**Product**
A bench-top heated water tank that keeps canvas therapy hot packs ready for use.

**Who needs it, and why**
Physiotherapy clinics treat patients back to back. Staff need hot packs all day, taken out one at a time with tongs.

**What it holds**
- Eight standard packs, 305 x 254 mm flat. Soaked and standing, each is about 250 mm wide, 250 mm tall and 25 mm thick, with lifting loops 45 mm above.
- Water must pass between the packs.
- Pack tops at least 50 mm below the tank's edge.
- Narrow packs, 120 mm tall, must be able to stand at least 100 mm higher than standard ones.

**Performance**
- Holds 74 °C; staff can adjust it.
- Heats a full load from 20 °C within 3 hours.
- Opens with one hand and at most 20 N. The cover then needs no holding and no bench space, and doesn't drop freely if let go.
- Empties within 10 minutes through a garden hose (3/4-11.5 thread).

**Size and mass**
- At most 510 mm wide, 580 mm deep and 560 mm high when closed, over everything that sticks out.
- At most 26 kg, empty and without packs.

**Safety and environment**
- 120 V, 60 Hz, from a 15 A outlet (NEMA 5-15), at no more than 12 A.
- IEC 60601-1, with both supply conductors fused and switched.
- A failed control or low water must not lead to boiling or burning out. Heating then stays off until a technician resets it.
- Cabinet sides no hotter than 50 °C.
- On all day, in hard tap water with clay from the packs.
- People will lift it, empty, by its top edge.
- A technician must reach all electrical parts without taking the tank out.

**Volume and supply**
2,000 a year. We have a general metalworking shop with machining, forming, joining and finishing, outside moulders and foundries, and the usual catalogue suppliers.

# The design

**Eight packs and the water round them**

The packs set the tank. Laid flat in a stack they'd need a smaller footprint, but staff would lift seven to reach the eighth. So they stand on edge, loops up. I use six wire dividers at 43 mm pitch, which make seven slots. The narrowest place in an inner slot, between one divider's uprights and the next divider, is 33 mm, so a 25 mm pack keeps 8 mm for water. The eighth pack stands across the ends of the others, in the 59 mm between the dividers' legs and the tank's wall. Eight slots in one row would also work, but add 43 mm to the depth and leave only 17 mm of the 580 for a hose coupling.

That gives a tank of 364 x 310 mm inside, with 54 mm corners. The heights add up from the bench: floor at 105, 250 mm packs standing at 142.5, their tops at 392.5, tank edge at 454, cabinet top at 466. The tank holds 0.110 m² x 0.349 m = 38.5 litres to the brim.

For narrow packs, two sheet shelves hook over the front divider, 121 mm above the normal standing level. They come out when a standard pack goes there.

**Heat, and what happens when it goes wrong**

Covered packs mean about 32.5 litres of contents. Counted as water, 32.5 x 4.19 x 54 K = 7,350 kJ, or 2.0 hours at 1,000 W. At 750 W it would be 2.7 hours before any loss; 1,500 W would draw 12.5 A. So 1,000 W, at 8.3 A.

A heating pad bonded under the floor would save two holes below the waterline, but a failed pad would scrap the tank. I choose a bought immersion element that unbolts. About 800 mm of 8 mm sheath has 200 cm², so it runs at 5 W/cm². The rack passes 6.5 mm above it. Each bushing's collar lands metal to metal on the floor round a 2 mm silicone gasket, which is thereby squeezed to 1.6 mm.

A bought capillary thermostat, 18 to 77 °C, has its bulb between the element's loops. The second guard is an 88 °C cut-out with manual reset. Under a flat floor it would notice low water late, so the floor rises in a 13 mm boss, on which the element's middle loop is clamped, and the cut-out sits under it. Falling water bares the boss just as it leaves the sheath. The cut-out is 16 mm aside of the sheath, so that under water it follows the bath.

Line runs through fuse, cut-out, switch and thermostat to the element; neutral has its own fuse and switch pole.

A leaking gasket mustn't put water on live terminals. The element's two hang right under its gaskets, so silicone boots cover them from stem to wire. The cut-out needs none: no hole lies above it, and water creeping along the floor's underside would have to climb 13 mm into the boss. On its way from the gland, the capillary dips 14 mm below the thermostat's terminals, and each live wire hangs lower than both its ends, so drops fall off before they get there. Over the thermostat, fuses and inlet, and over the switch, a drip shield on the housing's wall catches what falls from above. It is a gutter 47 mm wide, open at its ends. From the hatch below, all terminals stay in reach.

**A tank that hangs**

Standing the tank on the base would load a plate that needs a large service hatch. I hang it instead: the wall is welded to a rim, and the rim sits on lips turned in at the top of the housing. Under the floor, 87 mm stays free for wiring. With about 600 N on 1,412 mm of lip, bending is some 23 MPa even if all of it acts at the lip's tip.

Lifted by the rim, the tank would leave the cabinet behind. Two long screws therefore run up through the base into brackets under the floor. Each clamps a sleeve that passes freely through the base, with a sponge washer beneath, so the ties hold the tank down but carry no water.

The rim's skirt stands only 1.7 mm proud of the housing, and fingers can't hold 23 kg by that. So the housing has a ledge on its left and right, just under the rim: 1.5 mm sheet, 200 mm long and 20 mm deep, its outer edge curled under to a 10 mm round. On the rim, the ledges would be as hot as the tank; on the housing, they lift the cabinet, and the tank stays on its lips. Half the weight, 115 N, acts 15 mm from the wall. Even if 80 mm of ledge take it all, that makes some 58 MPa in the ledge and at most 130 MPa in the 1 mm wall behind it; 304 yields at about 205 MPa. But IEC 60601-1 loads carrying grips with four times the weight, which makes some 230 MPa in the ledge and up to 520 MPa in the wall: too much for both.

The metal pieces we make are 304 stainless, for hard water and daily wiping, but for the bulb's clamp of 301 spring strip. Housing, wall and rim are 1 mm. At 1.5 mm, housing and wall alone would add 4.6 kg and pass the mass limit. The floor is 1.5 mm, because it is flat and wide. Two 12 mm layers of glass wool felt wrap the wall: 0.42 m² x 0.04 W/mK / 0.024 m x 50 K is about 35 W lost. The floor stays bare, so that nothing soaks up a leak above the wiring.

**A lid that stays up**

A loose lid would need bench space, so it is hinged, on pivots behind its rear edge. Open at 110°, it clears the tank's mouth and its own weight holds it back. Two skins with a 9.7 mm air gap weigh 1.64 kg with the handle, which makes 3.0 N m at the pivots when shut. Disc springs press bronze washers on each hinge lug with 600 N: 600 x 0.16 x 4.8 mm x 4 faces gives 1.8 N m of drag. The lid stands by itself above about 60° and falls braked below that. Lifting at the rear edge of the grip takes (3.0 + 1.8) / 0.28 m = 17 N.

Shut, the lid rests on its front edge, with the rear edge 1 mm off the ledge. The rear edge is only 11 mm ahead of the pivots: if it touched first, 0.1 mm of error would hold the front open by 3 mm.

**Making 2,000 a year**

A tank drawn in one piece would be deeper than its 310 mm width, and need several draws and tools. At this volume I press only the rim and a 25 mm deep floor pan, in simple tools, and pierce them afterwards. Housing and tank wall are laser cut and rolled at the corners, each with one TIG seam; that asks for large radii and openings on the flats. Base, cover, lid skins, brackets, clamps, lifting ledges, drip shields, rack shelves and hinge parts are laser cut, and folded where they need it; the ledges' outer edges are curled in a die. The rack is one size of wire, 5 mm, bent and resistance welded, so every crossing must be open to the electrodes. The handle is bent from flat bar, the drain stub is turned, sleeves and spacers are sawn from tube, and the felt is die cut. Element, controls, switch, inlet, fuses, boots, valve, hose, feet and fasteners are bought.

**Order of assembly**

Weld the tank with its rim, hinge ears, brackets and studs, and passivate it. Fit gland, bulb, element and cut-out, plug the drain and test for leaks, then wrap the wall and fit the drain hose. TIG weld the ledges to the housing along their lower edges, as their curls leave no room for a spot welder's electrode. Spot weld the drip shields to the housing, and weld it to the base; fit feet, switch, inlet and fuses. Lower the tank in and tie it from below. Put in the valve from the rear; through the hatch, fit its nuts, the thermostat and the wiring with its boots. Test, close the hatch, and add the rack. Build and hang the lid, and set its drag.

**Check against the brief**

- Eight packs: met, with tops 62 mm below the edge. Narrow packs: met, 121 mm higher.
- 74 °C: inside the thermostat's range; steadiness to be tested.
- Heating in 3 hours: 2.0 hours before losses; to be tested.
- Lid: 17 N of the 20 N allowed, if the friction is 0.16 as reckoned. Above about 0.22 it would miss, so the pull must be measured, also with wet and worn washers. It stays open at 110°. Let go below 60° it still falls, though the drag takes up at least 60% of its weight's moment; how hard it lands is to be tested. If that can hurt fingers, the hinge needs a damper, which isn't drawn.
- Emptying: about 6 minutes through the 12 mm passage, taking half the ideal flow; to be tested with a hose.
- Size: met, at 498 mm wide over the ledges for lifting, 520 mm deep over switch and valve, 504 mm high over the handle.
- Mass: about 23 kg, an estimate; to be weighed.
- Current: met, 8.3 A.
- IEC 60601-1: both conductors are fused and switched; the ledges for lifting miss its fourfold load, as said below; the rest to be tested, also with a leak made at each gasket.
- Failed control and low water: to be tested, above all how fast the cut-out trips on a bared sheath. If it trips too late, a level switch must be added.
- On all day, in hard water with clay: not shown. A long run must give the interval for descaling the element. Chlorides can crack stressed 304 at 74 °C; if the clinics' water carries too much, the tank needs a duplex grade.
- Sides at 50 °C: to be tested. I doubt the rim's skirt, which is joined to the hot tank, and the ledges for lifting close below it. If they prove too hot, they need a plastic guard with air behind it, which must leave room for the fingers of whoever lifts the unit, and may take (510 - 498) / 2 = 6 mm a side. The model doesn't have it.
- Lifting by the top edge: the ledges under the rim carry the plain weight, but by calculation miss the fourfold load of IEC 60601-1. Before release they need thicker sheet, and the wall a backing plate; the program has neither yet. If someone pulls at the rim itself, the cabinet comes along. The 20 mm tie washers can't pass the 12 mm holes, and the sponge lets the rim rise 4 mm at most, inside an overlap of at least 11 mm.
- Service: met, through a 270 x 330 mm hatch, though the unit must be drained and tipped.

Weak spots that stay open: there is no level switch. The 15 A fuses guard against short circuits, not a mild overload. A leaking weld means taking the tank out. The floor is flat outside the drain dish, so a film of water stays behind. Clay can settle in the globe valve; if it clogs in the long run, a ball valve must replace it. Each shelf strap has a single hook, so the shelves can be knocked off; the straps still need a catch.

design.py (build123d, millimetres) builds the pieces and their assembly, and ends with product, the parts list, where each made piece names the folder of its shop programs. Its other words: bodies: what moves as one, the first standing still; joins: how the copies of a body hold; joints: a tree, each at 0 in the pose drawn; after: joints that move first; holds_by: the pair that keeps a setting, or hand, or load; loose: taken away before the rest moves; stops: copies that meet at the end of a range; cables: drawn only; order: each copy with the way it comes from, and how far; show: about six seconds of the product at work; carries: the load of its use; yearly: how many are made in a year; spec: the ratings, loads, sizes and flows of such a product. Part 1 of 2:

FILE: design.py
"""Heated water tank for eight therapy hot packs: 120 V, 1000 W, stainless steel."""
from math import atan, cos, degrees, radians, sin, tan

from build123d import *


# Sheet; a fold has an inside radius of one thickness, unless another is named
T, THIN, LIGHT, THICK = 1, 0.8, 0.5, 2
SEAM = 0.1  # root gap of the upright butt welds
M4_CLEAR, M5_CLEAR, M4_LOOSE, M5_LOOSE = 4.5, 5.5, 5, 6.5  # loose: across a bend or a weld
TOOTHED_M4, TOOTHED_M5 = 0.5, 0.6  # thickness of the lock washers

# Cabinet
WIDTH, DEPTH, CORNER, TOP = 458, 404, 29, 466
FOOT_W, FOOT_H, FOOT_WEB, FOOT_X, FOOT_Y = 32, 14, 5, 190, 163
LIP = 10  # turned in under the rim
BASE_FLANGE, HATCH_W, HATCH_D, HATCH_R = 15, 270, 330, 8
VALVE_TAB_W, VALVE_TAB_H = 90, 56  # the base's rear flange rises behind the valve
COVER_W, COVER_FLANGE, COVER_LAP, TONGUE = HATCH_W - 2, 12, 20, 14
COVER_SCREW_X, COVER_SCREW_Y = 50, 178

# Rim
SKIRT, SKIRT_PLAY, RIM_BEND = 15, 0.7, 2
RECESS_W, RECESS_D, RECESS = 386, 332, 12
RECESS_R = 5  # round corners for the press tool
LEDGE = TOP - RECESS

# Ledges for lifting, on the housing just under the rim's skirt
LIFT_T, LIFT_REACH, LIFT_FOOT, LIFT_CURL, LIFT_L = 1.5, 20, 14, 4.25, 200
LIFT_Z = TOP - SKIRT - 4

# Tank, inside sizes
TANK_W, TANK_D, TANK_R = 364, 310, 54
FLOOR, FLOOR_T, PAN_H, PAN_R = 105, 1.5, 25, 15
DRAIN_X, DRAIN_Y, DISH_D, DISH_FLAT, DISH = -105, 55, 60, 34, 4
STUB_D, STUB_BORE, STUB_L, STUB_FLANGE, STUB_COLLAR, BEAD_D, BEAD_L = 16, 13, 24, 26, 2, 17, 4  # for 5/8 inch hose
# The tank hangs by its rim alone: the tie sleeves pass freely through the base, and sponge washers under it draw the rim down.
TIE_X, TIE_W, TIE_SPAN, TIE_H, TIE_FOOT, TIE_SLEEVE_D, TIE_SLEEVE_WALL = 152, 30, 34, 30, 18, 10, 2
TIE_HOLE, TIE_WASHER_D, TIE_WASHER_T, SPONGE_SET = 12, 20, 1.5, 4  # the sponge is 6 thick when free
WOOL_T, WOOL_Z, WOOL_H = 12, FLOOR + PAN_H, LEDGE - 2 * T - FLOOR - PAN_H
WOOL_LAYERS = [(TANK_W, TANK_D, T + WOOL_T / 2), (TANK_D, TANK_W, T + 1.5 * WOOL_T)]  # each in two halves, their seams staggered
UNDERSIDE, BASE_TOP = FLOOR - FLOOR_T, FOOT_H + THICK
STUB_Z, TIE_Z = UNDERSIDE - DISH, FOOT_H - SPONGE_SET
TIE_SLEEVE_L = UNDERSIDE - TIE_H - TIE_Z

# Lid, hinge and handle
# A pivot screw's head slides in a hexagonal hole of its ear: it can't turn, and takes up any error in the lid's width.
PIVOT_D, PIVOT_L, PIVOT_SHANK, PIVOT_HEAD, PIVOT_FLATS, PIVOT_NUT, PIVOT_PLAY, END_PLAY = 6, 25, 7, 4, 10, 3, 0.2, 1  # DIN 931 M6
FRICTION_D, FRICTION_T = 13, 1  # a bronze washer each side of a lug
SPRINGS_D, SPRINGS_T = 12.5, 3.9  # five disc springs in series, 5 mm free, press with 600 N
LID_W, LID_H = RECESS_W - 2 * (2 * THICK + FRICTION_T + END_PLAY), RECESS  # ear, washer and lug stand beside it
LID_D = RECESS_D - 6
LINER_SET, LINER_PLAY = 1, 0.15  # the lid's edge stands proud of the liner as a drip edge
LID_GAP = 1  # the lid shuts on its front edge; its rear edge stays this far off the ledge, so that the hinge can't bind
LID_POSE, LID_OPEN = 64, 110
PIVOT_Y, PIVOT_H, EAR_R = 174, 12, 8  # fully open, the lid stands behind the tank's mouth
EAR_LAP, EAR_DIP, EAR_FOOT, EAR_FOOT_W = (142, 160), 9, (181, 199), 24  # it laps the recess wall and stands on the rim
LUG_ARM, LUG_NECK, HEEL_REACH, HEEL_R = 60, 22, 18, 4
BAR_W, BAR_T, BAR_BEND = 25, 3, 5.5
HANDLE_Y, HANDLE_H, HANDLE_L, GRIP_L, LEG_ANGLE, HANDLE_HOLES = -118, 38, 290, 196, 60, 262
SPACER_D, SPACER_WALL, SPACER_L = 10, 2, LID_H - LINER_SET - THIN - LIGHT  # between the lid's skins
SEAL_T = 1  # nylon washers under the handle's nuts keep steam out of the lid

# Rack and packs
PITCH, DIVIDERS = 43, 6  # seven slots; the eighth pack stands on the grid across their ends
WIRE, WIRE_BEND = 5, 10
LAP = WIRE - 0.04  # crossing wires are drawn just touching; welding sets them down by 1 mm
GRID_W, GRID_D, GRID_R, GRID_Z = 350, 296, 48, FLOOR + 30
DIVIDER_W, DIVIDER_H, BRACE_Z = 240, 240, FLOOR + 10  # the legs stand on the floor, each welded to two runners
UPRIGHT_X, UPRIGHT_W, UPRIGHT_RISE = 60, 50, 14  # two on each divider, standing proud of its top wire
RUNNER_L, CROSS_L, RUNNER_Z, UPRIGHT_Z = GRID_D + WIRE, GRID_W - 2 * LAP + WIRE, GRID_Z + LAP, GRID_Z - WIRE / 2
UPRIGHT_H = FLOOR + DIVIDER_H + UPRIGHT_RISE - UPRIGHT_Z
STRAP_W, HOOK_R, HOOK_LEG, HOOK_PLAY = 16, 2.9, 10, 1.5
STRAP_X = [UPRIGHT_X + s * ((UPRIGHT_W + WIRE + STRAP_W) / 2 + HOOK_PLAY) for s in (-1, 1)]  # the hooks straddle an upright
SHELF_L, SHELF_W, SHELF_WEB, SHELF_DROP = 100, 28, 20, 82
SHELF_END = STRAP_X[1] + STRAP_W / 2
PACK_W, PACK_H, PACK_T, PACK_X, CELLS, LOOP_H = 254, 248, 25, -14, 6, 45  # a 305 x 254 pack on its long edge, gathered by its swollen cells

# Heating and controls
SWITCH_Z, SWITCH_CUT, ROCK = 87, (22, 30), 8  # standard 22 x 30 opening
INLET_X, INLET_Z, INLET_CUT = 115, 50, (27.5, 20)  # IEC 60320 C14
FUSE_GAP, FUSE_Z, FUSE_HOLE, FUSE_FLAT = 36, 82, 12.3, 5.5  # a flat keeps each holder from turning
SHIELD_W, SHIELD_L, SHIELD_H, SHIELD_LIP = 47, 176, 10, 4  # one over the terminals at the rear, one over the switch
SHIELD_X, SHIELD_Z, SWITCH_SHIELD_Z = 60, 95, SWITCH_Z + SWITCH_CUT[1] / 2 + 1
STAT_Z, STAT_SCREWS, STAT_HOLE = 60, 28, 9
VALVE_Z, VALVE_SCREWS, VALVE_HOLE, VALVE_REACH, HOSE_BEND, HOSE_END = 46, 50, 20, 48, 30, 164  # the hose's clamp lies over the hatch
SPOUT_L, SPOUT_DIP, BARB_L, SEAT_Z, VALVE_PITCH, VALVE_OPEN = 52, 20, 62, 8, 2, 3 * 360
SPOUT = Plane((0, VALVE_REACH + 8, 18), x_dir=(1, 0, 0), z_dir=Vector(0, 1, 0).rotate(Axis.X, -SPOUT_DIP))
SHEATH, COIL_PITCH, COIL_Y, COIL_Z = 8, 50, 70, FLOOR + 17
BUSH_HOLE, GLAND_Y, TAG_T = 14.5, 110, 0.8
BOOT_Z, BOOT_D, BOOT_L = -14, 10, 28  # from the tank's floor; a boot grips the last 5 mm of the element's stem
COLLAR_D, GASKET_ROOM, GASKET_T, GASKET_SET = 30, 26.5, 2, 1.6  # a collar's rim lands on the floor, metal to metal, round its gasket
BOSS_D, BOSS_FLAT, BOSS_BEND, BOSS_H = 100, 56, 6, COIL_Z - SHEATH / 2 - FLOOR
LIMIT_OFFSET, LIMIT_STUDS, LIMIT_CAP = 16, 40, 1.5  # 3/4 inch disc type, just aside of the sheath; its flange springs the cap onto the boss
BOSS_Y, BOSS_TOP = LIMIT_OFFSET - COIL_Y, FLOOR + BOSS_H
SADDLE_W, SADDLE_FOOT, SADDLE_STEP, SADDLE_REACH, SADDLE_HOLE = 16, 8, 11, 22, 6  # from its stud
BULB_D, BULB_L, BULB_Y = 8, 90, 35
CLIP_T, CLIP_BEND, CLIP_W, CLIP_FOOT, CLIP_HOLE, CLIP_WRAP = 0.4, 1.6, 16, 21, 14, 270  # spring strip bends on four thicknesses
TANK_EARTH, BASE_EARTHS = (110, 70), [(170, 125), (170, 60)]  # the supply's earth has a stud of its own
STUD_FLANGE, STEM_D, GRUB_Z, CONTACT_GRIP = 0.8, 6, 8, 0.08
TAB_L = 9  # 6.3 mm blades for insulated push-on terminals, placed from each part's own origin
PINS = [(-7, -2), (7, -2), (0, 2)]  # line, neutral, earth of the IEC 60320 coupler
INLET_TABS = [(x, 2 * y, -17) for x, y in PINS]
HOLDER_TABS = [(0, y, -38) for y in (-3.5, 3.5)]
SWITCH_TABS = [(x, y, -22) for x in (-5.5, 5.5) for y in (-8, 8)]
STAT_TABS = [(x, -8, -35) for x in (14, -14)]
LIMIT_TABS = [(s * (12 + TAB_L), 0, -16) for s in (-1, 1)]  # their tips; they point sideways, clear of the reset button
CLIP_R, CLIP_H = BULB_D / 2 - 0.2, COIL_Z - FLOOR - STUD_FLANGE
PLUG_AT = (-5, 692, 19)

FEET = [(x, y) for x in (-FOOT_X, FOOT_X) for y in (-FOOT_Y, FOOT_Y)]
TIES = [(-TIE_X, 0), (TIE_X, 0)]
COVER_SCREWS = [(-COVER_SCREW_X, COVER_SCREW_Y), (COVER_SCREW_X, COVER_SCREW_Y)]
BUSHES = [(-1.5 * COIL_PITCH, -COIL_Y), (1.5 * COIL_PITCH, -COIL_Y), (0, GLAND_Y)]
ELEMENT_TABS = [(x, y, -19) for x, y in BUSHES[:2]]
HANDLE_SCREWS = [(-HANDLE_HOLES / 2, HANDLE_Y), (HANDLE_HOLES / 2, HANDLE_Y)]
FUSES = [(INLET_X + s * FUSE_GAP / 2, FUSE_Z) for s in (-1, 1)]
STAT_FIXINGS = [(s * STAT_SCREWS / 2, STAT_Z) for s in (-1, 1)]
VALVE_FIXINGS = [(DRAIN_X + s * VALVE_SCREWS / 2, VALVE_Z) for s in (-1, 1)]
REAR_HOLES = [(STAT_FIXINGS + VALVE_FIXINGS, M4_CLEAR), ([(0, STAT_Z)], STAT_HOLE), ([(DRAIN_X, VALVE_Z)], VALVE_HOLE)]
BASE_HOLES = [(FEET + COVER_SCREWS, M5_CLEAR), (TIES, TIE_HOLE)]
TAB_HOLES = [(VALVE_FIXINGS, M4_LOOSE), ([(DRAIN_X, VALVE_Z)], VALVE_HOLE + 1)]
UP = (Align.CENTER, Align.CENTER, Align.MIN)
DOWN = (Align.CENTER, Align.CENTER, Align.MAX)


# Shapes that several pieces share

def folded(points, t, radius=None):
    """Section of a strip of thickness t, folded along its centre line."""
    with BuildSketch() as section:
        with BuildLine():
            FilletPolyline(*points, radius=radius or 1.5 * t)
        trace(line_width=t)
    return section.sketch


def channel(width, height, t):
    """Section of a U that stands on its back, by its outside sizes."""
    x = (width - t) / 2
    return folded([(-x, height), (-x, t / 2), (x, t / 2), (x, height)], t)


def tray(width, depth, height, t, corner):
    """A sheet with four edges turned up, which end so far short of its corners."""
    with BuildPart() as p:
        for plane, across, along in ((Plane.XZ, width, depth), (Plane.YZ, depth, width)):
            with BuildSketch(plane):
                add(channel(across, height, t))
            extrude(amount=along / 2 - corner, both=True)
    return p.part


def shell(width, depth, corner, z0, z1, seam_side):
    """A wall with rolled corners, by its outside sizes, butt welded in one corner."""
    with BuildPart() as p:
        with BuildSketch(Plane.XY.offset(z0)):
            RectangleRounded(width, depth, corner)
            RectangleRounded(width - 2 * T, depth - 2 * T, corner - T, mode=Mode.SUBTRACT)
            with Locations((seam_side * (width / 2 - corner), seam_side * (depth / 2 - corner))):
                Rectangle(2 * corner + 2, SEAM, rotation=45, mode=Mode.SUBTRACT)
        extrude(amount=z1 - z0)
    return p.part


def rod(points, d, radius):
    """Round stock, bent along its centre line."""
    with BuildPart() as p:
        with BuildLine() as path:
            FilletPolyline(*points, radius=radius)
        with BuildSketch(Plane(path.wire() @ 0, z_dir=path.wire() % 0)):
            Circle(d / 2)
        sweep(path=path.wire())
    return p.part


def turned(*outline):
    """A body of revolution about z, from (radius, z) corners."""
    with BuildPart() as p:
        with BuildSketch(Plane.XZ):
            with BuildLine():
                Polyline(*outline, close=True)
            make_face()
        revolve(axis=Axis.Z)
    return p.part


def ring(bore, outside, height):
    return turned((bore / 2, 0), (outside / 2, 0), (outside / 2, height), (bore / 2, height))


def hexagon(flats, z0, z1):
    with BuildPart() as p:
        with BuildSketch(Plane.XY.offset(z0)):
            RegularPolygon(flats / 2, 6, major_radius=False)
        extrude(amount=z1 - z0)
    return p.part


# Cabinet

def d_section(d, flat):
    """A circle with one flat, so far below its centre."""
    with BuildSketch() as s:
        Circle(d / 2)
        with Locations((0, -flat - d / 2)):
            Rectangle(d, d, mode=Mode.SUBTRACT)
    return s.sketch


def make_housing():  # drawn tight round the base before its seam is welded
    with BuildPart() as p:
        add(shell(WIDTH, DEPTH, CORNER, FOOT_H, TOP - 4 * T, -1))
        for plane, across, along in ((Plane.XZ, WIDTH, DEPTH), (Plane.YZ, DEPTH, WIDTH)):
            with BuildSketch(plane):
                x, z = (across - T) / 2, TOP - 1.5 * T
                add(folded([(x, TOP - LIP), (x, z), (across / 2 - LIP, z)], T))
                mirror(about=Plane.YZ)
            extrude(amount=along / 2 - CORNER - LIP, both=True)
        with BuildSketch(Plane.XZ):
            with Locations((0, SWITCH_Z)):
                Rectangle(*SWITCH_CUT)
        extrude(amount=DEPTH, mode=Mode.SUBTRACT)
        with BuildSketch(Plane.XZ):  # rear wall
            with Locations((INLET_X, INLET_Z)):
                Rectangle(*INLET_CUT)
            with Locations(*FUSES):
                add(d_section(FUSE_HOLE, FUSE_FLAT))
            for places, d in REAR_HOLES:
                with Locations(*places):
                    Circle(d / 2)
        extrude(amount=-DEPTH, mode=Mode.SUBTRACT)
    return p.part


def make_lifting_ledge():  # its outer edge is curled under, for the fingers
    x, z, end = LIFT_T / 2, -LIFT_T / 2, LIFT_REACH - LIFT_T / 2 - LIFT_CURL
    with BuildPart() as p:
        with BuildSketch(Plane.XZ):
            with BuildLine():
                FilletPolyline((x, -LIFT_FOOT), (x, z), (end, z), radius=1.5 * LIFT_T)
                CenterArc((end, z - LIFT_CURL), LIFT_CURL, 90, -270)
            trace(line_width=LIFT_T)
        extrude(amount=LIFT_L / 2, both=True)
    return p.part


def make_drip_shield():  # a gutter, open at its ends; its taller leg lies on the housing's wall
    y = SHIELD_W - T / 2
    with BuildPart() as p:
        with BuildSketch(Plane.YZ):
            add(folded([(-T / 2, SHIELD_H), (-T / 2, T / 2), (-y, T / 2), (-y, SHIELD_LIP)], T))
        extrude(amount=SHIELD_L / 2, both=True)
    return p.part


def base_plate():
    with BuildSketch() as s:
        inset = T + 2.5 * THICK
        RectangleRounded(WIDTH - 2 * inset, DEPTH - 2 * inset, CORNER - inset)
    return s.sketch


def make_base():
    with BuildPart() as p:
        add(tray(WIDTH - 2 * T, DEPTH - 2 * T, BASE_FLANGE, THICK, CORNER))
        extrude(base_plate(), amount=THICK)
        with BuildSketch(Plane((0, DEPTH / 2 - T, -FOOT_H), x_dir=(1, 0, 0), z_dir=(0, -1, 0))):
            with Locations((DRAIN_X, FOOT_H + (BASE_FLANGE + VALVE_TAB_H) / 2)):
                Rectangle(VALVE_TAB_W, VALVE_TAB_H - BASE_FLANGE)
            for places, d in TAB_HOLES:
                with Locations(*places):
                    Circle(d / 2, mode=Mode.SUBTRACT)
        extrude(amount=THICK)
        with BuildSketch():
            RectangleRounded(HATCH_W, HATCH_D, HATCH_R)
            for places, d in BASE_HOLES:
                with Locations(*places):
                    Circle(d / 2)
        extrude(amount=THICK, mode=Mode.SUBTRACT)
    return p.part


COVER_FRONT, COVER_BACK = -HATCH_D / 2 + HATCH_R, HATCH_D / 2 - HATCH_R - TONGUE  # ends of the cover's flanges
TONGUE_Z = T + THICK + 0.6


def cover_plate():
    with BuildSketch() as s:
        RectangleRounded(COVER_W - 5 * T, HATCH_D + 2 * COVER_LAP, 3)
        with Locations(*[(x, y + COVER_LAP / 2) for x, y in COVER_SCREWS]):
            SlotCenterToCenter(COVER_LAP, M5_CLEAR, rotation=90, mode=Mode.SUBTRACT)
    return s.sketch


def make_bottom_cover():  # its tongues hook over the base
    with BuildPart() as p:
        extrude(cover_plate(), amount=T, dir=(0, 0, 1))
        with BuildSketch(Plane.XZ.offset(-COVER_BACK)):
            add(channel(COVER_W, COVER_FLANGE, T))
        extrude(amount=COVER_BACK - COVER_FRONT)
        with Locations(*[(s * (COVER_W - T) / 2, COVER_FRONT, TONGUE_Z) for s in (-1, 1)]):
            Box(T, TONGUE, COVER_FLANGE - TONGUE_Z, align=(Align.CENTER, Align.MAX, Align.MIN))
    return p.part


def rim_form(inset):
    """The room under the rim's upper face (inset 0) or lower face (inset T)."""
    grow = SKIRT_PLAY + T - inset
    with BuildPart() as p:
        with BuildSketch(Plane.XY.offset(TOP - inset)):
            RectangleRounded(WIDTH + 2 * grow, DEPTH + 2 * grow, CORNER + grow)
        extrude(amount=-2 * SKIRT)
        with BuildSketch(Plane.XY.offset(LEDGE - inset)):
            RectangleRounded(RECESS_W + 2 * inset, RECESS_D + 2 * inset, RECESS_R + inset)
        extrude(amount=RECESS, mode=Mode.SUBTRACT)
        fillet(p.edges().filter_by_position(Axis.Z, TOP - inset - 0.1, TOP), RIM_BEND + T - inset)
        fillet(p.edges().filter_by_position(Axis.Z, LEDGE - inset - 0.1, LEDGE - inset + 0.1), RIM_BEND + inset)
    return p.part


def make_rim():
    with BuildPart() as p:
        add(rim_form(0))
        add(rim_form(T), mode=Mode.SUBTRACT)
        split(bisect_by=Plane.XY.offset(TOP - SKIRT))
        with BuildSketch(Plane.XY.offset(TOP)):
            RectangleRounded(TANK_W, TANK_D, TANK_R)
        extrude(amount=-SKIRT, mode=Mode.SUBTRACT)
    return p.part


# Tank

def make_tank_wall():
    return shell(TANK_W + 2 * T, TANK_D + 2 * T, TANK_R + T, FLOOR + PAN_H, LEDGE - T, 1)


def blanket(across, along, out):
    """Half a layer, whose middle lies so far outside the tank."""
    x, y = across / 2 + out, along / 2 + out
    with BuildPart() as p:
        with BuildSketch():
            add(folded([(-x, -SEAM), (-x, -y), (x, -y), (x, -SEAM)], WOOL_T, TANK_R + out))
        extrude(amount=WOOL_H, dir=(0, 0, 1))
    return p.part


def make_inner_insulation():
    return blanket(*WOOL_LAYERS[0])


def make_outer_insulation():
    return blanket(*WOOL_LAYERS[1])


def pan_form(grow):
    """The room over the tank floor's inner face (grow 0) or outer face (grow FLOOR_T)."""
    with BuildPart() as p:
        with BuildSketch(Plane.XY.offset(FLOOR - grow)):
            RectangleRounded(TANK_W + 2 * grow, TANK_D + 2 * grow, TANK_R + grow)
        extrude(amount=2 * PAN_H)
        fillet(p.edges().group_by(Axis.Z)[0], PAN_R + grow)
        with Locations((DRAIN_X, DRAIN_Y, FLOOR - grow)):
            Cone(DISH_FLAT / 2, DISH_D / 2, DISH, align=DOWN)
        fillet(p.edges(Select.LAST).filter_by(GeomType.CIRCLE), 4 * T)
        inset = grow * tan(atan(2 * BOSS_H / (BOSS_D - BOSS_FLAT)) / 2)
        with Locations((0, BOSS_Y, FLOOR - grow)):
            Cone(BOSS_D / 2 - inset, BOSS_FLAT / 2 - inset, BOSS_H, align=UP, mode=Mode.SUBTRACT)
        foot, crown = p.edges(Select.LAST).filter_by(GeomType.CIRCLE).sort_by(Axis.Z)
        fillet(foot, BOSS_BEND + grow)
        fillet(crown, BOSS_BEND + FLOOR_T - grow)
    return p.part


def make_tank_floor():
    with BuildPart() as p:
        add(pan_form(FLOOR_T))
        add(pan_form(0), mode=Mode.SUBTRACT)
        split(bisect_by=Plane.XY.offset(FLOOR + PAN_H), keep=Keep.BOTTOM)
        with BuildSketch():
            with Locations(*BUSHES):
                Circle(BUSH_HOLE / 2)
            with Locations((DRAIN_X, DRAIN_Y)):
                Circle(STUB_BORE / 2)
        extrude(amount=FLOOR, mode=Mode.SUBTRACT)
    return p.part


def make_drain_stub():
    r, bead = STUB_D / 2, BEAD_D / 2
    return turned((STUB_BORE / 2, 0), (STUB_FLANGE / 2, 0), (STUB_FLANGE / 2, -STUB_COLLAR), (r, -STUB_COLLAR),
                  (r, -STUB_L + 2 * BEAD_L), (bead, -STUB_L + BEAD_L), (r - 0.5, -STUB_L), (STUB_BORE / 2, -STUB_L))

def make_tie_bracket():
    y, top, low = (TIE_SPAN - THICK) / 2, -THICK / 2, THICK / 2 - TIE_H
    end = TIE_SPAN / 2 + TIE_FOOT
    with BuildPart() as p:
        with BuildSketch(Plane.YZ):
            add(folded([(-end, top), (-y, top), (-y, low), (y, low), (y, top), (end, top)], THICK))
        extrude(amount=TIE_W / 2, both=True)
        Hole(M5_CLEAR / 2)
    return p.part


def make_tie_sleeve():
    return ring(TIE_SLEEVE_D - 2 * TIE_SLEEVE_WALL, TIE_SLEEVE_D, TIE_SLEEVE_L)


def make_sheath_clamp():  # holds the element on the boss, and leads its heat to the high limit
    top = SHEATH + T / 2
    with BuildPart() as p:
        with BuildSketch(Plane.YZ):
            add(folded([(SADDLE_FOOT, T / 2), (-SADDLE_STEP, T / 2), (-SADDLE_STEP, top), (-SADDLE_REACH, top)], T))
        extrude(amount=SADDLE_W / 2, both=True)
        Hole(SADDLE_HOLE / 2)
    return p.part


def make_bulb_clamp():  # a sprung eye on a foot
    r, z = CLIP_R + CLIP_T / 2, CLIP_H
    with BuildPart() as p:
        with BuildSketch(Plane.XZ):
            with BuildLine():
                FilletPolyline((-CLIP_FOOT, CLIP_T / 2), (-r, CLIP_T / 2), (-r, z), radius=CLIP_BEND + CLIP_T / 2)
                CenterArc((0, z), r, 180, -CLIP_WRAP)
            trace(line_width=CLIP_T)
        extrude(amount=CLIP_W / 2, both=True)
        with Locations((-CLIP_HOLE, 0)):
            Hole(M4_CLEAR / 2)
    return p.part


# Lid: drawn shut, its top face on z = 0

def make_lid():
    with BuildPart() as p:
        add(tray(LID_W, LID_D, LID_H, THIN, 2 * THIN), rotation=(180, 0, 0))
        with Locations(*HANDLE_SCREWS):
            Hole(M5_CLEAR / 2)
    return p.part


LINER_W, LINER_D = (size - 2 * (THIN + LINER_PLAY) for size in (LID_W, LID_D))
LINER_H = LID_H - LINER_SET - 2 * THIN


def make_lid_liner():
    with BuildPart() as p:
        add(tray(LINER_W, LINER_D, LINER_H, LIGHT, 2 * LIGHT))
        with Locations(*HANDLE_SCREWS):
            Hole(M5_LOOSE / 2)
    return p.part

def ear_outline():
    """The fixed ear, in y and height over the rim."""
    with BuildSketch() as s:
        for y0, y1, z0, z1 in ((*EAR_LAP, 0, 1), (*EAR_FOOT, 2 * THICK, 3 * THICK)):
            with BuildSketch(mode=Mode.PRIVATE) as web:
                with Locations(((y0 + y1) / 2, (z0 + z1) / 2)):
                    Rectangle(y1 - y0, z1 - z0)
                with Locations((PIVOT_Y, PIVOT_H)):
                    Circle(EAR_R)
                make_hull()
            add(web.sketch)
        with Locations((sum(EAR_LAP) / 2, -EAR_DIP / 2)):
            Rectangle(EAR_LAP[1] - EAR_LAP[0], EAR_DIP)
        with Locations((PIVOT_Y, PIVOT_H)):
            RegularPolygon((PIVOT_FLATS + PIVOT_PLAY) / 2, 6, major_radius=False, mode=Mode.SUBTRACT)
    return s.sketch


def make_right_ear():
    x = (RECESS_W - THICK) / 2
    with BuildPart() as p:
        with BuildSketch(Plane.XZ.offset(-EAR_FOOT[0])):
            add(folded([(RECESS_W / 2 - EAR_FOOT_W, THICK / 2), (x, THICK / 2), (x, 2 * THICK + 1)], THICK))
        extrude(amount=EAR_FOOT[0] - EAR_FOOT[1])
        with BuildSketch(Plane.YZ.offset(x)):
            add(ear_outline())
        extrude(amount=THICK / 2, both=True)
    return p.part


def make_left_ear():
    return mirror(make_right_ear(), Plane.YZ)


def lug_outline():
    """The arm lies on the lid's side, flush with its lower edge; the heel lands on the ear's foot when the lid is fully open."""
    heel = Vector(HEEL_REACH, THICK + HEEL_R - PIVOT_H).rotate(Axis.Z, LID_OPEN)
    with BuildSketch() as s:
        with Locations(((LID_D - LUG_NECK) / 2, 0.5)):
            Rectangle(LUG_NECK, 1)
        with Locations((PIVOT_Y, PIVOT_H)):
            Circle(EAR_R)
            with Locations(heel):
                Circle(HEEL_R)
        make_hull()
        with Locations((LID_D / 2, 0)):
            Rectangle(LUG_ARM, LID_H - LID_GAP, align=Align.MAX)
        with Locations((PIVOT_Y, PIVOT_H)):
            Circle((PIVOT_D + PIVOT_PLAY) / 2, mode=Mode.SUBTRACT)
    return s.sketch


def make_hinge_lug():
    with BuildPart() as p:
        with BuildSketch(Plane.YZ):
            add(lug_outline())
        extrude(amount=THICK / 2, both=True)
    return p.part


def handle_line():
    low, high = BAR_T / 2, HANDLE_H - BAR_T / 2
    half = [(HANDLE_L / 2, low), (GRIP_L / 2 + (high - low) / tan(radians(LEG_ANGLE)), low), (GRIP_L / 2, high)]
    return [(-x, z) for x, z in half] + half[::-1]


def make_handle():
    with BuildPart() as p:
        with BuildSketch(Plane.XZ):
            add(folded(handle_line(), BAR_T, BAR_BEND))
        extrude(amount=BAR_W / 2, both=True)
        with GridLocations(HANDLE_HOLES, 0, 2, 1):
            Hole(M5_CLEAR / 2)
    return p.part


def make_handle_spacer():
    return ring(SPACER_D - 2 * SPACER_WALL, SPACER_D, SPACER_L)


# Rack

def hoop_line(width, height):
    return [(-width / 2, 0, 0), (-width / 2, 0, height), (width / 2, 0, height), (width / 2, 0, 0)]


def frame_line():
    x, y, seam = GRID_W / 2, GRID_D / 2, PITCH / 2
    return [(seam + SEAM, y, 0), (x, y, 0), (x, -y, 0), (-x, -y, 0), (-x, y, 0), (seam - SEAM, y, 0)]


def make_rack_frame():
    return rod(frame_line(), WIRE, GRID_R)


def make_rack_runner():
    with BuildPart() as p:
        Cylinder(WIRE / 2, RUNNER_L, rotation=(90, 0, 0))
    return p.part


def make_rack_cross_wire():
    with BuildPart() as p:
        Cylinder(WIRE / 2, CROSS_L, rotation=(0, -90, 0))
    return p.part


def make_rack_divider():
    return rod(hoop_line(DIVIDER_W, DIVIDER_H), WIRE, WIRE_BEND)


def make_rack_upright():
    return rod(hoop_line(UPRIGHT_W, UPRIGHT_H), WIRE, WIRE_BEND)


def make_right_adapter():
    """A shelf that lifts narrow packs, taken out for a standard one; the origin is the centre of its hooks."""
    r, low = HOOK_R + T / 2, T / 2 - SHELF_DROP
    with BuildPart() as p:
        with BuildSketch(Plane.YZ.offset(SHELF_END)):
            add(folded([(-r, SHELF_WEB - SHELF_DROP), (-r, low), (-HOOK_R - SHELF_W, low)], T))
        extrude(amount=-SHELF_L)
        for x in STRAP_X:
            with BuildSketch(Plane.YZ.offset(x)):
                with BuildLine():
                    Line((-r, SHELF_WEB - SHELF_DROP), (-r, 0))
                    CenterArc((0, 0), r, 180, -180)
                    Line((r, 0), (r, -HOOK_LEG))
                trace(line_width=T)
            extrude(amount=STRAP_W / 2, both=True)
    return p.part


def make_left_adapter():
    return mirror(make_right_adapter(), Plane.YZ)


# Bought parts. Those in a wall have its outer face on z = 0 and their body below it.

def make_screw(d, length):  # ISO 7045
    head, height = {4: (8, 3.1), 5: (9.5, 3.7)}[d]
    with BuildPart() as p:
        Cylinder(head / 2, height, align=UP)
        fillet(p.edges().sort_by(Axis.Z)[-1], 0.55 * height)
        Cylinder(d / 2, length, align=DOWN)
        with Locations((0, 0, height)):
            for turn in (0, 90):
                Box(d, d / 5, height, rotation=(0, 0, turn), mode=Mode.SUBTRACT)
    return p.part


def make_nut(d, flats, height, collar=0):
    with BuildPart() as p:
        add(hexagon(flats, 0, height))
        Cylinder(flats / 2 - 0.25, height + collar, align=UP)
        Hole(d / 2)
    return p.part


def make_pivot_screw():
    with BuildPart() as p:
        add(hexagon(PIVOT_FLATS, 0, PIVOT_HEAD))
        Cylinder(PIVOT_D / 2, PIVOT_L, align=DOWN)
    return p.part


def make_dome_nut():  # DIN 1587 M5
    with BuildPart() as p:
        Cylinder(3.8, 10, align=UP)
        fillet(p.edges().sort_by(Axis.Z)[-1], 3.6)
        add(hexagon(8, 0, 4))
        Cylinder(2.5, 6, align=UP, mode=Mode.SUBTRACT)
    return p.part


def make_weld_nut():
    return turned((2.5, 0), (6, 0), (6, 1), (3.75, 1), (3.75, 6), (2.5, 6))


def make_weld_stud():
    return turned((0, 0), (2.75, 0), (2.75, STUD_FLANGE), (2, STUD_FLANGE), (2, 10), (0, 10))


def make_foot():
    with BuildPart() as p:
        with BuildSketch():
            RectangleRounded(FOOT_W, FOOT_W, 5)
        extrude(amount=FOOT_H, taper=8)
        with Locations((0, 0, FOOT_H)):
            CounterBoreHole(M5_CLEAR / 2, 7, FOOT_H - FOOT_WEB)
    return p.part


def blades(places):
    """6.3 mm push-on terminals, hanging from these points."""
    with BuildPart() as p:
        with Locations(*places):
            Box(6.3, 0.8, TAB_L, align=DOWN)
    return p.part


def barbs(width):
    """Two snap catches on a body of this width, behind the wall."""
    x = width / 2
    with BuildPart() as p:
        with BuildSketch(Plane.XZ):
            Polygon((-x - 0.7, -T), (-x, -T - 6), (x, -T - 6), (x + 0.7, -T), align=None)
        extrude(amount=4, both=True)
    return p.part


def bush():
    """An M14 x 1.5 stem under a collar that is recessed for its gasket."""
    room, rim, top = GASKET_ROOM / 2, COLLAR_D / 2, GASKET_SET + 3
    return turned((0, -13), (7, -13), (7, GASKET_SET), (room, GASKET_SET), (room, 0), (rim, 0), (rim, top), (0, top))


def make_element():
    h, inner, outer = COIL_Z - FLOOR, COIL_PITCH / 2, 1.5 * COIL_PITCH
    half = [(outer, -COIL_Y, GASKET_SET), (outer, -COIL_Y, h), (outer, COIL_Y + inner, h), (inner, COIL_Y + inner, h), (inner, -COIL_Y, h)]
    with BuildPart() as p:
        add(rod([(-x, y, z) for x, y, z in half] + half[::-1], SHEATH, 1.5 * SHEATH))
        with Locations(*BUSHES[:2]):
            add(bush())
            Cylinder(3.5, 19, align=DOWN)
        add(blades(ELEMENT_TABS))
    return p.part


def make_terminal_boot():  # closed round the wire, with the push-on terminal inside
    bore, tip = (7 - CONTACT_GRIP) / 2, 4 - BOOT_L
    return turned((bore, 0), (BOOT_D / 2, 0), (BOOT_D / 2, tip), (3, -BOOT_L), (0, -BOOT_L), (0, tip), (bore, tip))


def make_gland():  # brazed on the capillary, so its collar stays on the dry side
    with BuildPart() as p:
        add(bush())
        add(hexagon(14, GASKET_SET + 3, 11))
    return p.part


def make_bulb():
    r, end = BULB_D / 2, BULB_L / 2
    return turned((0, -end), (1, -end), (r, 6 - end), (r, end - 6), (1, end), (0, end))


def make_high_limit():
    with BuildPart() as p:
        with BuildSketch(Plane.XY.offset(-LIMIT_CAP)):
            SlotOverall(LIMIT_STUDS + 12, 25, rotation=90)
            with GridLocations(0, LIMIT_STUDS, 1, 2):
                Circle(M4_CLEAR / 2, mode=Mode.SUBTRACT)
        extrude(amount=-T)
        add(turned((0, 0), (12, 0), (12, -18), (2.5, -18), (2.5, -24), (0, -24)))
        for (x, y, z), end in zip(LIMIT_TABS, (Align.MIN, Align.MAX)):
            with Locations((x, y, z)):
                Box(TAB_L + 1, 6.3, 0.8, align=(end, Align.CENTER, Align.CENTER))
    return p.part


def make_thermostat():
    with BuildPart() as p:
        with Locations((0, 0, -T)):
            Box(44, 36, 34, align=DOWN)
            Hole(STEM_D / 2 + 0.05, 10)
            with GridLocations(STAT_SCREWS, 0, 2, 1):
                Hole(2, 7)
        add(blades(STAT_TABS))
    return p.part


def make_thermostat_stem():
    with BuildPart() as p:
        with Locations((0, 0, 2)):
            Cylinder(STEM_D / 2, 12 + T, align=DOWN)
        extrude(d_section(STEM_D, STEM_D / 4), amount=13, dir=(0, 0, 1))
    return p.part


def make_knob():
    with BuildPart() as p:
        with BuildSketch(Plane.XY.offset(2)):
            Circle(8.5)
            with PolarLocations(9.5, 8):
                Circle(1.8, mode=Mode.SUBTRACT)
        extrude(amount=14)
        Cylinder(STEM_D / 2 + 0.05, 13, align=UP, mode=Mode.SUBTRACT)
        with Locations((0, 0, GRUB_Z)):
            Cylinder(1.5, 10, rotation=(90, 0, 0), align=UP, mode=Mode.SUBTRACT)
        with Locations((0, 4, 16)):
            Box(0.8, 6, 0.8, mode=Mode.SUBTRACT)
    return p.part


def make_switch():
    w, h = SWITCH_CUT
    with BuildPart() as p:
        Box(w + 6, h + 3, 2.5, align=UP)
        chamfer(p.edges().group_by(Axis.Z)[-1], 1)
        Box(w - 0.2, h - 0.2, 22, align=DOWN)
        add(barbs(w - 0.2))
        Box(w - 2.8, h - 5, 16, mode=Mode.SUBTRACT)
        add(blades(SWITCH_TABS))
    return p.part


def make_rocker():
    w, h = SWITCH_CUT
    with BuildPart() as p:
        with BuildSketch(Plane.YZ):
            Circle(h / 2 - 2.6)
            Rectangle(h, 10, mode=Mode.INTERSECT)
        extrude(amount=w / 2 - 1.5, both=True)
    return p.part


def coupler(width, height):
    """Section of an IEC 60320 C13/C14 coupler."""
    with BuildSketch() as s:
        Rectangle(width, height)
        chamfer(s.vertices().group_by(Axis.Y)[-1], 4.5)
    return s.sketch


def make_inlet():
    w, h = INLET_CUT
    with BuildPart() as p:
        Box(w + 3, h + 3, 2, align=UP)
        Box(w - 0.2, h - 0.2, 17, align=DOWN)
        add(barbs(w - 0.2))
        with BuildSketch(Plane.XY.offset(2)):
            add(coupler(24, 16))
            with Locations(*PINS):
                Rectangle(2, 4, mode=Mode.SUBTRACT)
        extrude(amount=-17, mode=Mode.SUBTRACT)
        add(blades(INLET_TABS))
    return p.part


def make_connector():
    with BuildPart() as p:
        with BuildSketch(Plane.XY.offset(2)):
            RectangleRounded(30, 22, 4)
        extrude(amount=32, taper=4)
        with Locations((0, 0, 34)):
            Cone(8, 5.5, 16, align=UP)
        with BuildSketch(Plane.XY.offset(2)):
            add(coupler(23.5, 15.5))
            with Locations(*PINS):
                Rectangle(2 - CONTACT_GRIP, 4 - CONTACT_GRIP, mode=Mode.SUBTRACT)
        extrude(amount=-16.5)
    return p.part


def make_plug():  # NEMA 5-15P
    with BuildPart() as p:
        add(turned((0, 0), (18, 0), (18, -7), (15, -7), (15, -16), (19, -16), (19, -60), (7, -60), (6, -77), (0, -77)))
        fillet(p.edges().filter_by(GeomType.CIRCLE).filter_by(lambda e: e.radius > 18.5).sort_by(Axis.Z)[0], 11)
        with Locations((0, 0, -32)):
            Torus(19.3, 0.8, mode=Mode.SUBTRACT)
        with Locations((-6.35, 3.5), (6.35, 3.5)):
            Box(1.5, 6.35, 16, align=UP)
        with Locations((0, -8.4)):
            Cylinder(2.4, 19, align=UP)
    return p.part


def make_fuse_holder():
    with BuildPart() as p:
        add(turned((0, -38), (5, -38), (5, -12), (6, -12), (6, 0), (8, 0), (8, 3), (4.5, 3), (4.5, -5), (3.25, -5), (3.25, -30), (0, -30)))
        with Locations((0, 0.2 - FUSE_FLAT, 0)):
            Box(12, 2, 12, align=(Align.CENTER, Align.MAX, Align.MAX), mode=Mode.SUBTRACT)
        add(blades(HOLDER_TABS))
    return p.part


def make_fuse():
    return turned((0, -30), (3.175, -30), (3.175, 1.8), (0, 1.8))


def make_fuse_cap():
    return turned((0, 1.8), (3.25, 1.8), (3.25, -4), (4.5, -4), (4.5, 3), (7, 3), (6.5, 11), (0, 11))


def make_earth_tag(bore, outside):
    with BuildPart() as p:
        add(ring(bore, outside, TAG_T))
        with Locations((outside / 2 + 4.5, 0, 0)):
            Box(12, 4, TAG_T, align=UP)
        with Locations((outside / 2 + 7.5, 0, 2.5)):
            Cylinder(2.4, 8, rotation=(0, 90, 0))
    return p.part


def make_valve():  # the spout has the 3/4-11.5 garden hose thread
    wall = Plane((0, 0, 0), x_dir=(1, 0, 0), z_dir=(0, 1, 0))
    r = STUB_D / 2
    with BuildPart() as p:
        with BuildSketch(wall):
            SlotOverall(VALVE_SCREWS + 14, 34)
            with GridLocations(VALVE_SCREWS, 0, 2, 1):
                Circle(M4_CLEAR / 2, mode=Mode.SUBTRACT)
        extrude(amount=4)
        add(wall * turned((0, -BARB_L), (r - 0.5, -BARB_L), (BEAD_D / 2, BEAD_L - BARB_L), (r, 2 * BEAD_L - BARB_L), (r, 0), (11, 0), (11, VALVE_REACH), (0, VALVE_REACH)))
        add(SPOUT * turned((0, -6), (10, -6), (10, SPOUT_L - 15), (15, SPOUT_L - 15), (15, SPOUT_L - 12), (13.5, SPOUT_L - 12), (13.5, SPOUT_L), (0, SPOUT_L)))
        with Locations((0, VALVE_REACH)):
            add(turned((0, -13), (9, -13), (14, -8), (14, 32), (0, 32)))
            add(hexagon(22, 32, 42))
            add(turned((0, -7), (6.5, -7), (6.5, SEAT_Z), (10.5, SEAT_Z), (10.5, 26), (5, 26), (5, 42), (0, 42)), mode=Mode.SUBTRACT)
        add(wall * turned((0, -BARB_L), (6, -BARB_L), (6, VALVE_REACH), (0, VALVE_REACH)), mode=Mode.SUBTRACT)
        add(SPOUT * turned((0, -3), (6, -3), (6, SPOUT_L), (0, SPOUT_L)), mode=Mode.SUBTRACT)
    return p.part


def make_handwheel():
    with BuildPart() as p:
        add(turned((0, SEAT_Z), (8, SEAT_Z), (8, SEAT_Z + 4), (5, SEAT_Z + 4), (5, 62), (0, 62)))
        with BuildSketch(Plane.XY.offset(54)):
            Circle(21)
            with PolarLocations(19, 8):
                Circle(5)
            with PolarLocations(13, 8, 22.5):
                Circle(3.5, mode=Mode.SUBTRACT)
        extrude(amount=6)
    return p.part


def make_drain_tube():
    line = [(0, DRAIN_Y, STUB_Z - 2 * STUB_COLLAR), (0, DRAIN_Y, VALVE_Z), (0, HOSE_END, VALVE_Z)]
    with BuildPart() as p:
        add(rod(line, 22.2, HOSE_BEND))
        add(rod(line, 15.9, HOSE_BEND), mode=Mode.SUBTRACT)
    return p.part


def make_hose_clamp():
    with BuildPart() as p:
        add(ring(21.2, 22.6, 9))
        with Locations((14.8, 0, 4.5)):
            Box(7.5, 14, 9)
            with Locations((0, -9)):
                Cylinder(3.5, 6, rotation=(90, 0, 0))
    return p.part


def make_hot_pack():
    cell_w, cell_h = PACK_W / CELLS, PACK_H / 2
    with BuildPart() as cell:
        for z, t in ((0, 9), (cell_h / 2, PACK_T), (cell_h, 9)):
            with BuildSketch(Plane.XY.offset(z)):
                Ellipse(cell_w / 2 - 0.5, t / 2)
        loft()
    with BuildPart() as p:
        Box(PACK_W, 2, PACK_H, align=UP)
        with Locations(*[((k - (CELLS - 1) / 2) * cell_w, 0, z) for k in range(CELLS) for z in (0, cell_h)]):
            add(cell.part)
        with BuildSketch(*[Plane.YZ.offset(s * (PACK_W - cell_w) / 2) for s in (-1, 1)]):
            for r, mode in ((7, Mode.ADD), (6, Mode.SUBTRACT)):
                z = PACK_H + LOOP_H - 7
                with BuildLine():
                    Polyline((-r, z), (5.5 - r, PACK_H - 1), (r - 5.5, PACK_H - 1), (r, z))
                    ThreePointArc((r, z), (0, z + r), (-r, z))
                make_face(mode=mode)
        extrude(amount=6, both=True)
    return p.part


# Places

def rear(x, z, out=0):
    return Location(Plane((x, DEPTH / 2 + out, z), x_dir=(-1, 0, 0), z_dir=(0, 1, 0)))


def under(x, y, z):
    return Location((x, y, z), (180, 0, 0))


def on_pivot(side, x):
    """On the lid's axis, so far from the middle, with z pointing inward."""
    return Location(Plane((side * x, PIVOT_Y, TOP + PIVOT_H), x_dir=(0, 1, 0), z_dir=(-side, 0, 0)))


SIDES = (-1, 1)
LIFTS = [Location((s * WIDTH / 2, 0, LIFT_Z), (0, 0, 90 - 90 * s)) for s in SIDES]
SHIELDS = [Pos(SHIELD_X, DEPTH / 2 - T, SHIELD_Z), Location((0, T - DEPTH / 2, SWITCH_SHIELD_Z), (0, 0, 180))]

LID = Pos(0, PIVOT_Y, TOP + PIVOT_H) * Rot(-LID_POSE, 0, 0) * Pos(0, -PIVOT_Y, LID_GAP - PIVOT_H)
SWITCH = Location((0, -DEPTH / 2, SWITCH_Z), (90, 0, 0))
INLET, STAT, LIMIT = rear(INLET_X, INLET_Z), rear(0, STAT_Z), Pos(0, BOSS_Y, BOSS_TOP - FLOOR_T)
VALVE = Pos(DRAIN_X, DEPTH / 2, VALVE_Z)
PLUG = Location(Plane(PLUG_AT, x_dir=(0, -1, 0), z_dir=(-1, 0, 0)))
GLAND = under(0, GLAND_Y, UNDERSIDE)
EARTHS = [under(*TANK_EARTH, UNDERSIDE), *[Pos(x, y, BASE_TOP) * Rot(0, 0, -90) for x, y in BASE_EARTHS]]
SHEATH_EARTH = under(*BUSHES[1], UNDERSIDE) * Rot(0, 0, -90)
CLIP_STUD, SADDLE_STUD = Pos(-CLIP_HOLE, BULB_Y, FLOOR), Pos(0, BOSS_Y, BOSS_TOP)
LIMIT_SEATS = [LIMIT * under(0, s * LIMIT_STUDS / 2, 0) for s in SIDES]
NUT_SEATS = [CLIP_STUD * Pos(0, 0, STUD_FLANGE + CLIP_T), *[place * Pos(0, 0, STUD_FLANGE + TAG_T) for place in EARTHS],
             *[rear(x, z, -T - THICK) * Rot(180, 0, 0) for x, z in VALVE_FIXINGS], SADDLE_STUD * Pos(0, 0, T)]
TIE_SEATS = [under(x, y, TIE_Z) for x, y in TIES]
COVER_SEATS = [under(x, y, FOOT_H - T) for x, y in COVER_SCREWS]
HANDLE_SEATS = [LID * under(x, y, LINER_SET - LID_H) for x, y in HANDLE_SCREWS]
HEAD_X, SPRINGS_X = LID_W / 2 + THICK + FRICTION_T, LID_W / 2 - FRICTION_T
RUNNERS = [UPRIGHT_X - UPRIGHT_W / 2 + LAP, UPRIGHT_X + UPRIGHT_W / 2 - LAP, DIVIDER_W / 2 + LAP]  # one beside each leg
RUNNERS = [*[-x for x in RUNNERS[::-1]], 0, *RUNNERS]
DIVIDER_Y = [(k - (DIVIDERS - 1) / 2) * PITCH - LAP / 2 for k in range(DIVIDERS)]
SLOTS = [y + (PITCH + LAP) / 2 for y in DIVIDER_Y]  # behind each divider; a cross wire lies under each inner slot
HOOKS = Pos(0, DIVIDER_Y[0], FLOOR + DIVIDER_H + WIRE / 2 - HOOK_R)

if __name__ == "__main__":
    screw_5x16, screw_5x20, screw_5x10, screw_5x80 = (make_screw(5, n) for n in (16, 20, 10, 80))
    screw_4x6, screw_4x12 = make_screw(4, 6), make_screw(4, 12)

    washer, seal, pivot_screw, pivot_nut = ring(5.3, 10, 1), ring(5.3, 10, SEAL_T), make_pivot_screw(), make_nut(PIVOT_D, PIVOT_FLATS, PIVOT_NUT)
    friction_washer, springs = ring(PIVOT_D + PIVOT_PLAY, FRICTION_D, FRICTION_T), ring(PIVOT_D + PIVOT_PLAY, SPRINGS_D, SPRINGS_T)
    toothed_4, toothed_5, limit_nut = ring(4.3, 8, TOOTHED_M4), ring(5.3, 10, TOOTHED_M5), make_nut(4, 7, 3.2, 1.8)
    lock_nut, nut, bush_nut, holder_nut = make_nut(5, 8, 4.7, 1.5), make_nut(4, 7, 3.2), make_nut(14, 21, 7), make_nut(12, 18, 6)
    gasket, weld_nut, stud, foot = ring(14, 23, GASKET_T), make_weld_nut(), make_weld_stud(), make_foot()
    tie, sleeve, lug = make_tie_bracket(), make_tie_sleeve(), make_hinge_lug()
    tie_washer, sponge = ring(5.3, TIE_WASHER_D, TIE_WASHER_T), ring(TIE_SLEEVE_D, TIE_WASHER_D, SPONGE_SET)
    runner, cross_wire, divider, upright = make_rack_runner(), make_rack_cross_wire(), make_rack_divider(), make_rack_upright()
    spacer, dome_nut, pack, tag, hose_clamp = make_handle_spacer(), make_dome_nut(), make_hot_pack(), make_earth_tag(4.3, 9), make_hose_clamp()
    holder, fuse, cap = make_fuse_holder(), make_fuse(), make_fuse_cap()
    lifting_ledge, shield, boot = make_lifting_ledge(), make_drip_shield(), make_terminal_boot()
    inner_wool, outer_wool = make_inner_insulation(), make_outer_insulation()
    liner_z = LINER_SET - LID_H
    assembly = Compound(children=[
        make_housing(),  # Housing
        *[place * lifting_ledge for place in LIFTS],  # Lifting ledge
        *[place * shield for place in SHIELDS],  # Drip shield
        Pos(0, 0, FOOT_H) * make_base(),  # Base
        Pos(0, 0, FOOT_H - T) * make_bottom_cover(),  # Bottom cover
        make_rim(),  # Rim
        make_tank_wall(),  # Tank wall
        make_tank_floor(),  # Tank floor
        *[Location((0, 0, WOOL_Z), turn) * inner_wool for turn in (0, 180)],  # Inner insulation
        *[Location((0, 0, WOOL_Z), turn) * outer_wool for turn in (90, 270)],  # Outer insulation
        Pos(DRAIN_X, DRAIN_Y, STUB_Z) * make_drain_stub(),  # Drain stub
        *[Pos(x, y, UNDERSIDE) * tie for x, y in TIES],  # Tie bracket
        *[Pos(x, y, TIE_Z) * sleeve for x, y in TIES],  # Tie sleeve
        *[Pos(x, y, TIE_Z) * sponge for x, y in TIES],  # Sponge washer
        *[seat * tie_washer for seat in TIE_SEATS],  # Tie washer
        *[Pos(x, y, UNDERSIDE - TIE_H + THICK) * weld_nut for x, y in TIES],  # Weld nut
        *[Pos(x, y, BASE_TOP) * weld_nut for x, y in COVER_SCREWS],  # Weld nut
        *[seat * toothed_5 for seat in COVER_SEATS],  # Large lock washer
        *[seat * Pos(0, 0, TIE_WASHER_T) * screw_5x80 for seat in TIE_SEATS],  # Tie screw
        *[seat * Pos(0, 0, TOOTHED_M5) * screw_5x10 for seat in COVER_SEATS],  # Cover screw
        *[under(x, y, FOOT_H) * foot for x, y in FEET],  # Foot
        *[under(x, y, FOOT_H - FOOT_WEB) * screw_5x16 for x, y in FEET],  # Foot screw
        *[Pos(x, y, BASE_TOP) * washer for x, y in FEET],  # Washer
        *[Pos(x, y, BASE_TOP + 1) * lock_nut for x, y in FEET],  # Lock nut
        Pos(0, 0, TOP) * make_left_ear(),  # Left ear
        Pos(0, 0, TOP) * make_right_ear(),  # Right ear
        *[on_pivot(s, HEAD_X) * Rot(180, 0, 0) * pivot_screw for s in SIDES],  # Pivot screw
        *[on_pivot(s, x) * friction_washer for x in (HEAD_X, LID_W / 2) for s in SIDES],  # Friction washer
        *[on_pivot(s, SPRINGS_X) * springs for s in SIDES],  # Disc springs
        *[on_pivot(s, SPRINGS_X - SPRINGS_T - k * PIVOT_NUT) * pivot_nut for k in (0, 1) for s in SIDES],  # Pivot nut
        LID * make_lid(),  # Lid
        LID * Pos(0, 0, liner_z) * make_lid_liner(),  # Lid liner
        *[LID * Pos(s * (LID_W + THICK) / 2, 0, -LID_GAP) * lug for s in SIDES],  # Hinge lug
        LID * Pos(0, HANDLE_Y) * make_handle(),  # Handle
        *[LID * Pos(x, y, BAR_T) * screw_5x20 for x, y in HANDLE_SCREWS],  # Handle screw
        *[LID * Pos(x, y, liner_z + LIGHT) * spacer for x, y in HANDLE_SCREWS],  # Handle spacer
        *[seat * seal for seat in HANDLE_SEATS],  # Sealing washer
        *[seat * Pos(0, 0, SEAL_T) * dome_nut for seat in HANDLE_SEATS],  # Dome nut
        Pos(0, 0, FLOOR) * make_element(),  # Heating element
        *[Pos(x, y, FLOOR + BOOT_Z) * boot for x, y in BUSHES[:2]],  # Terminal boot
        GLAND * make_gland(),  # Capillary gland
        *[Pos(x, y, FLOOR) * gasket for x, y in BUSHES[:2]],  # Gasket
        GLAND * gasket,  # Gasket
        under(*BUSHES[0], UNDERSIDE) * bush_nut,  # Bushing nut
        SHEATH_EARTH * make_earth_tag(14.3, 22),  # Sheath terminal
        SHEATH_EARTH * Pos(0, 0, TAG_T) * bush_nut,  # Bushing nut
        Pos(0, GLAND_Y, FLOOR) * bush_nut,  # Bushing nut
        Pos(0, BULB_Y, FLOOR + STUD_FLANGE) * make_bulb_clamp(),  # Bulb clamp
        Location((0, BULB_Y, COIL_Z), (90, 0, 0)) * make_bulb(),  # Sensing bulb
        SADDLE_STUD * make_sheath_clamp(),  # Sheath clamp
        LIMIT * make_high_limit(),  # High limit
        *[place * stud for place in (CLIP_STUD, *LIMIT_SEATS, *EARTHS, SADDLE_STUD)],  # Weld stud
        *[seat * Pos(0, 0, LIMIT_CAP + T) * limit_nut for seat in LIMIT_SEATS],  # Limit nut
        *[seat * Pos(0, 0, TOOTHED_M4) * nut for seat in NUT_SEATS],  # Nut
        *[place * Pos(0, 0, STUD_FLANGE) * tag for place in EARTHS],  # Earth terminal
        *[seat * toothed_4 for seat in NUT_SEATS + [rear(x, z) for x, z in STAT_FIXINGS]],  # Lock washer
        STAT * make_thermostat(),  # Thermostat
        STAT * make_thermostat_stem(),  # Thermostat stem
        STAT * make_knob(),  # Knob
        STAT * Location((0, -STEM_D / 4 - 6, GRUB_Z), (90, 0, 0)) * turned((0, 0), (1.5, 0), (1.5, -6), (0, -6)),  # Set screw
        *[rear(x, z, TOOTHED_M4) * screw_4x6 for x, z in STAT_FIXINGS],  # Thermostat screw
        SWITCH * make_switch(),  # Switch
        SWITCH * Rot(ROCK, 0, 0) * make_rocker(),  # Rocker
        INLET * make_inlet(),  # Power inlet
        INLET * make_connector(),  # Cord connector
        PLUG * make_plug(),  # Plug
        *[rear(x, z) * holder for x, z in FUSES],  # Fuse holder
        *[rear(x, z, -T - 6) * holder_nut for x, z in FUSES],  # Holder nut
        *[rear(x, z) * fuse for x, z in FUSES],  # Fuse
        *[rear(x, z) * cap for x, z in FUSES],  # Fuse cap
        VALVE * make_valve(),  # Drain valve
        VALVE * Pos(0, VALVE_REACH) * make_handwheel(),  # Handwheel
        *[rear(x, z, 4) * screw_4x12 for x, z in VALVE_FIXINGS],  # Valve screw
        Pos(DRAIN_X, 0) * make_drain_tube(),  # Drain tube
        Pos(DRAIN_X, DRAIN_Y, STUB_Z - 15) * hose_clamp,  # Hose clamp
        Location((DRAIN_X, HOSE_END - 3, VALVE_Z), (90, 0, 0)) * hose_clamp,  # Hose clamp
        Pos(0, 0, GRID_Z) * make_rack_frame(),  # Rack frame
        *[Pos(x, 0, RUNNER_Z) * runner for x in RUNNERS],  # Rack runner
        *[Pos(x, 0, BRACE_Z) * runner for x in (RUNNERS[0], RUNNERS[-1])],  # Rack runner
        *[Pos(0, y, GRID_Z) * cross_wire for y in SLOTS[:-1]],  # Rack cross wire
        *[Pos(0, y, FLOOR) * divider for y in DIVIDER_Y],  # Rack divider
        *[Pos(s * UPRIGHT_X, y + LAP, UPRIGHT_Z) * upright for y in DIVIDER_Y for s in SIDES],  # Rack upright
        HOOKS * make_left_adapter(),  # Left adapter
        HOOKS * make_right_adapter(),  # Right adapter
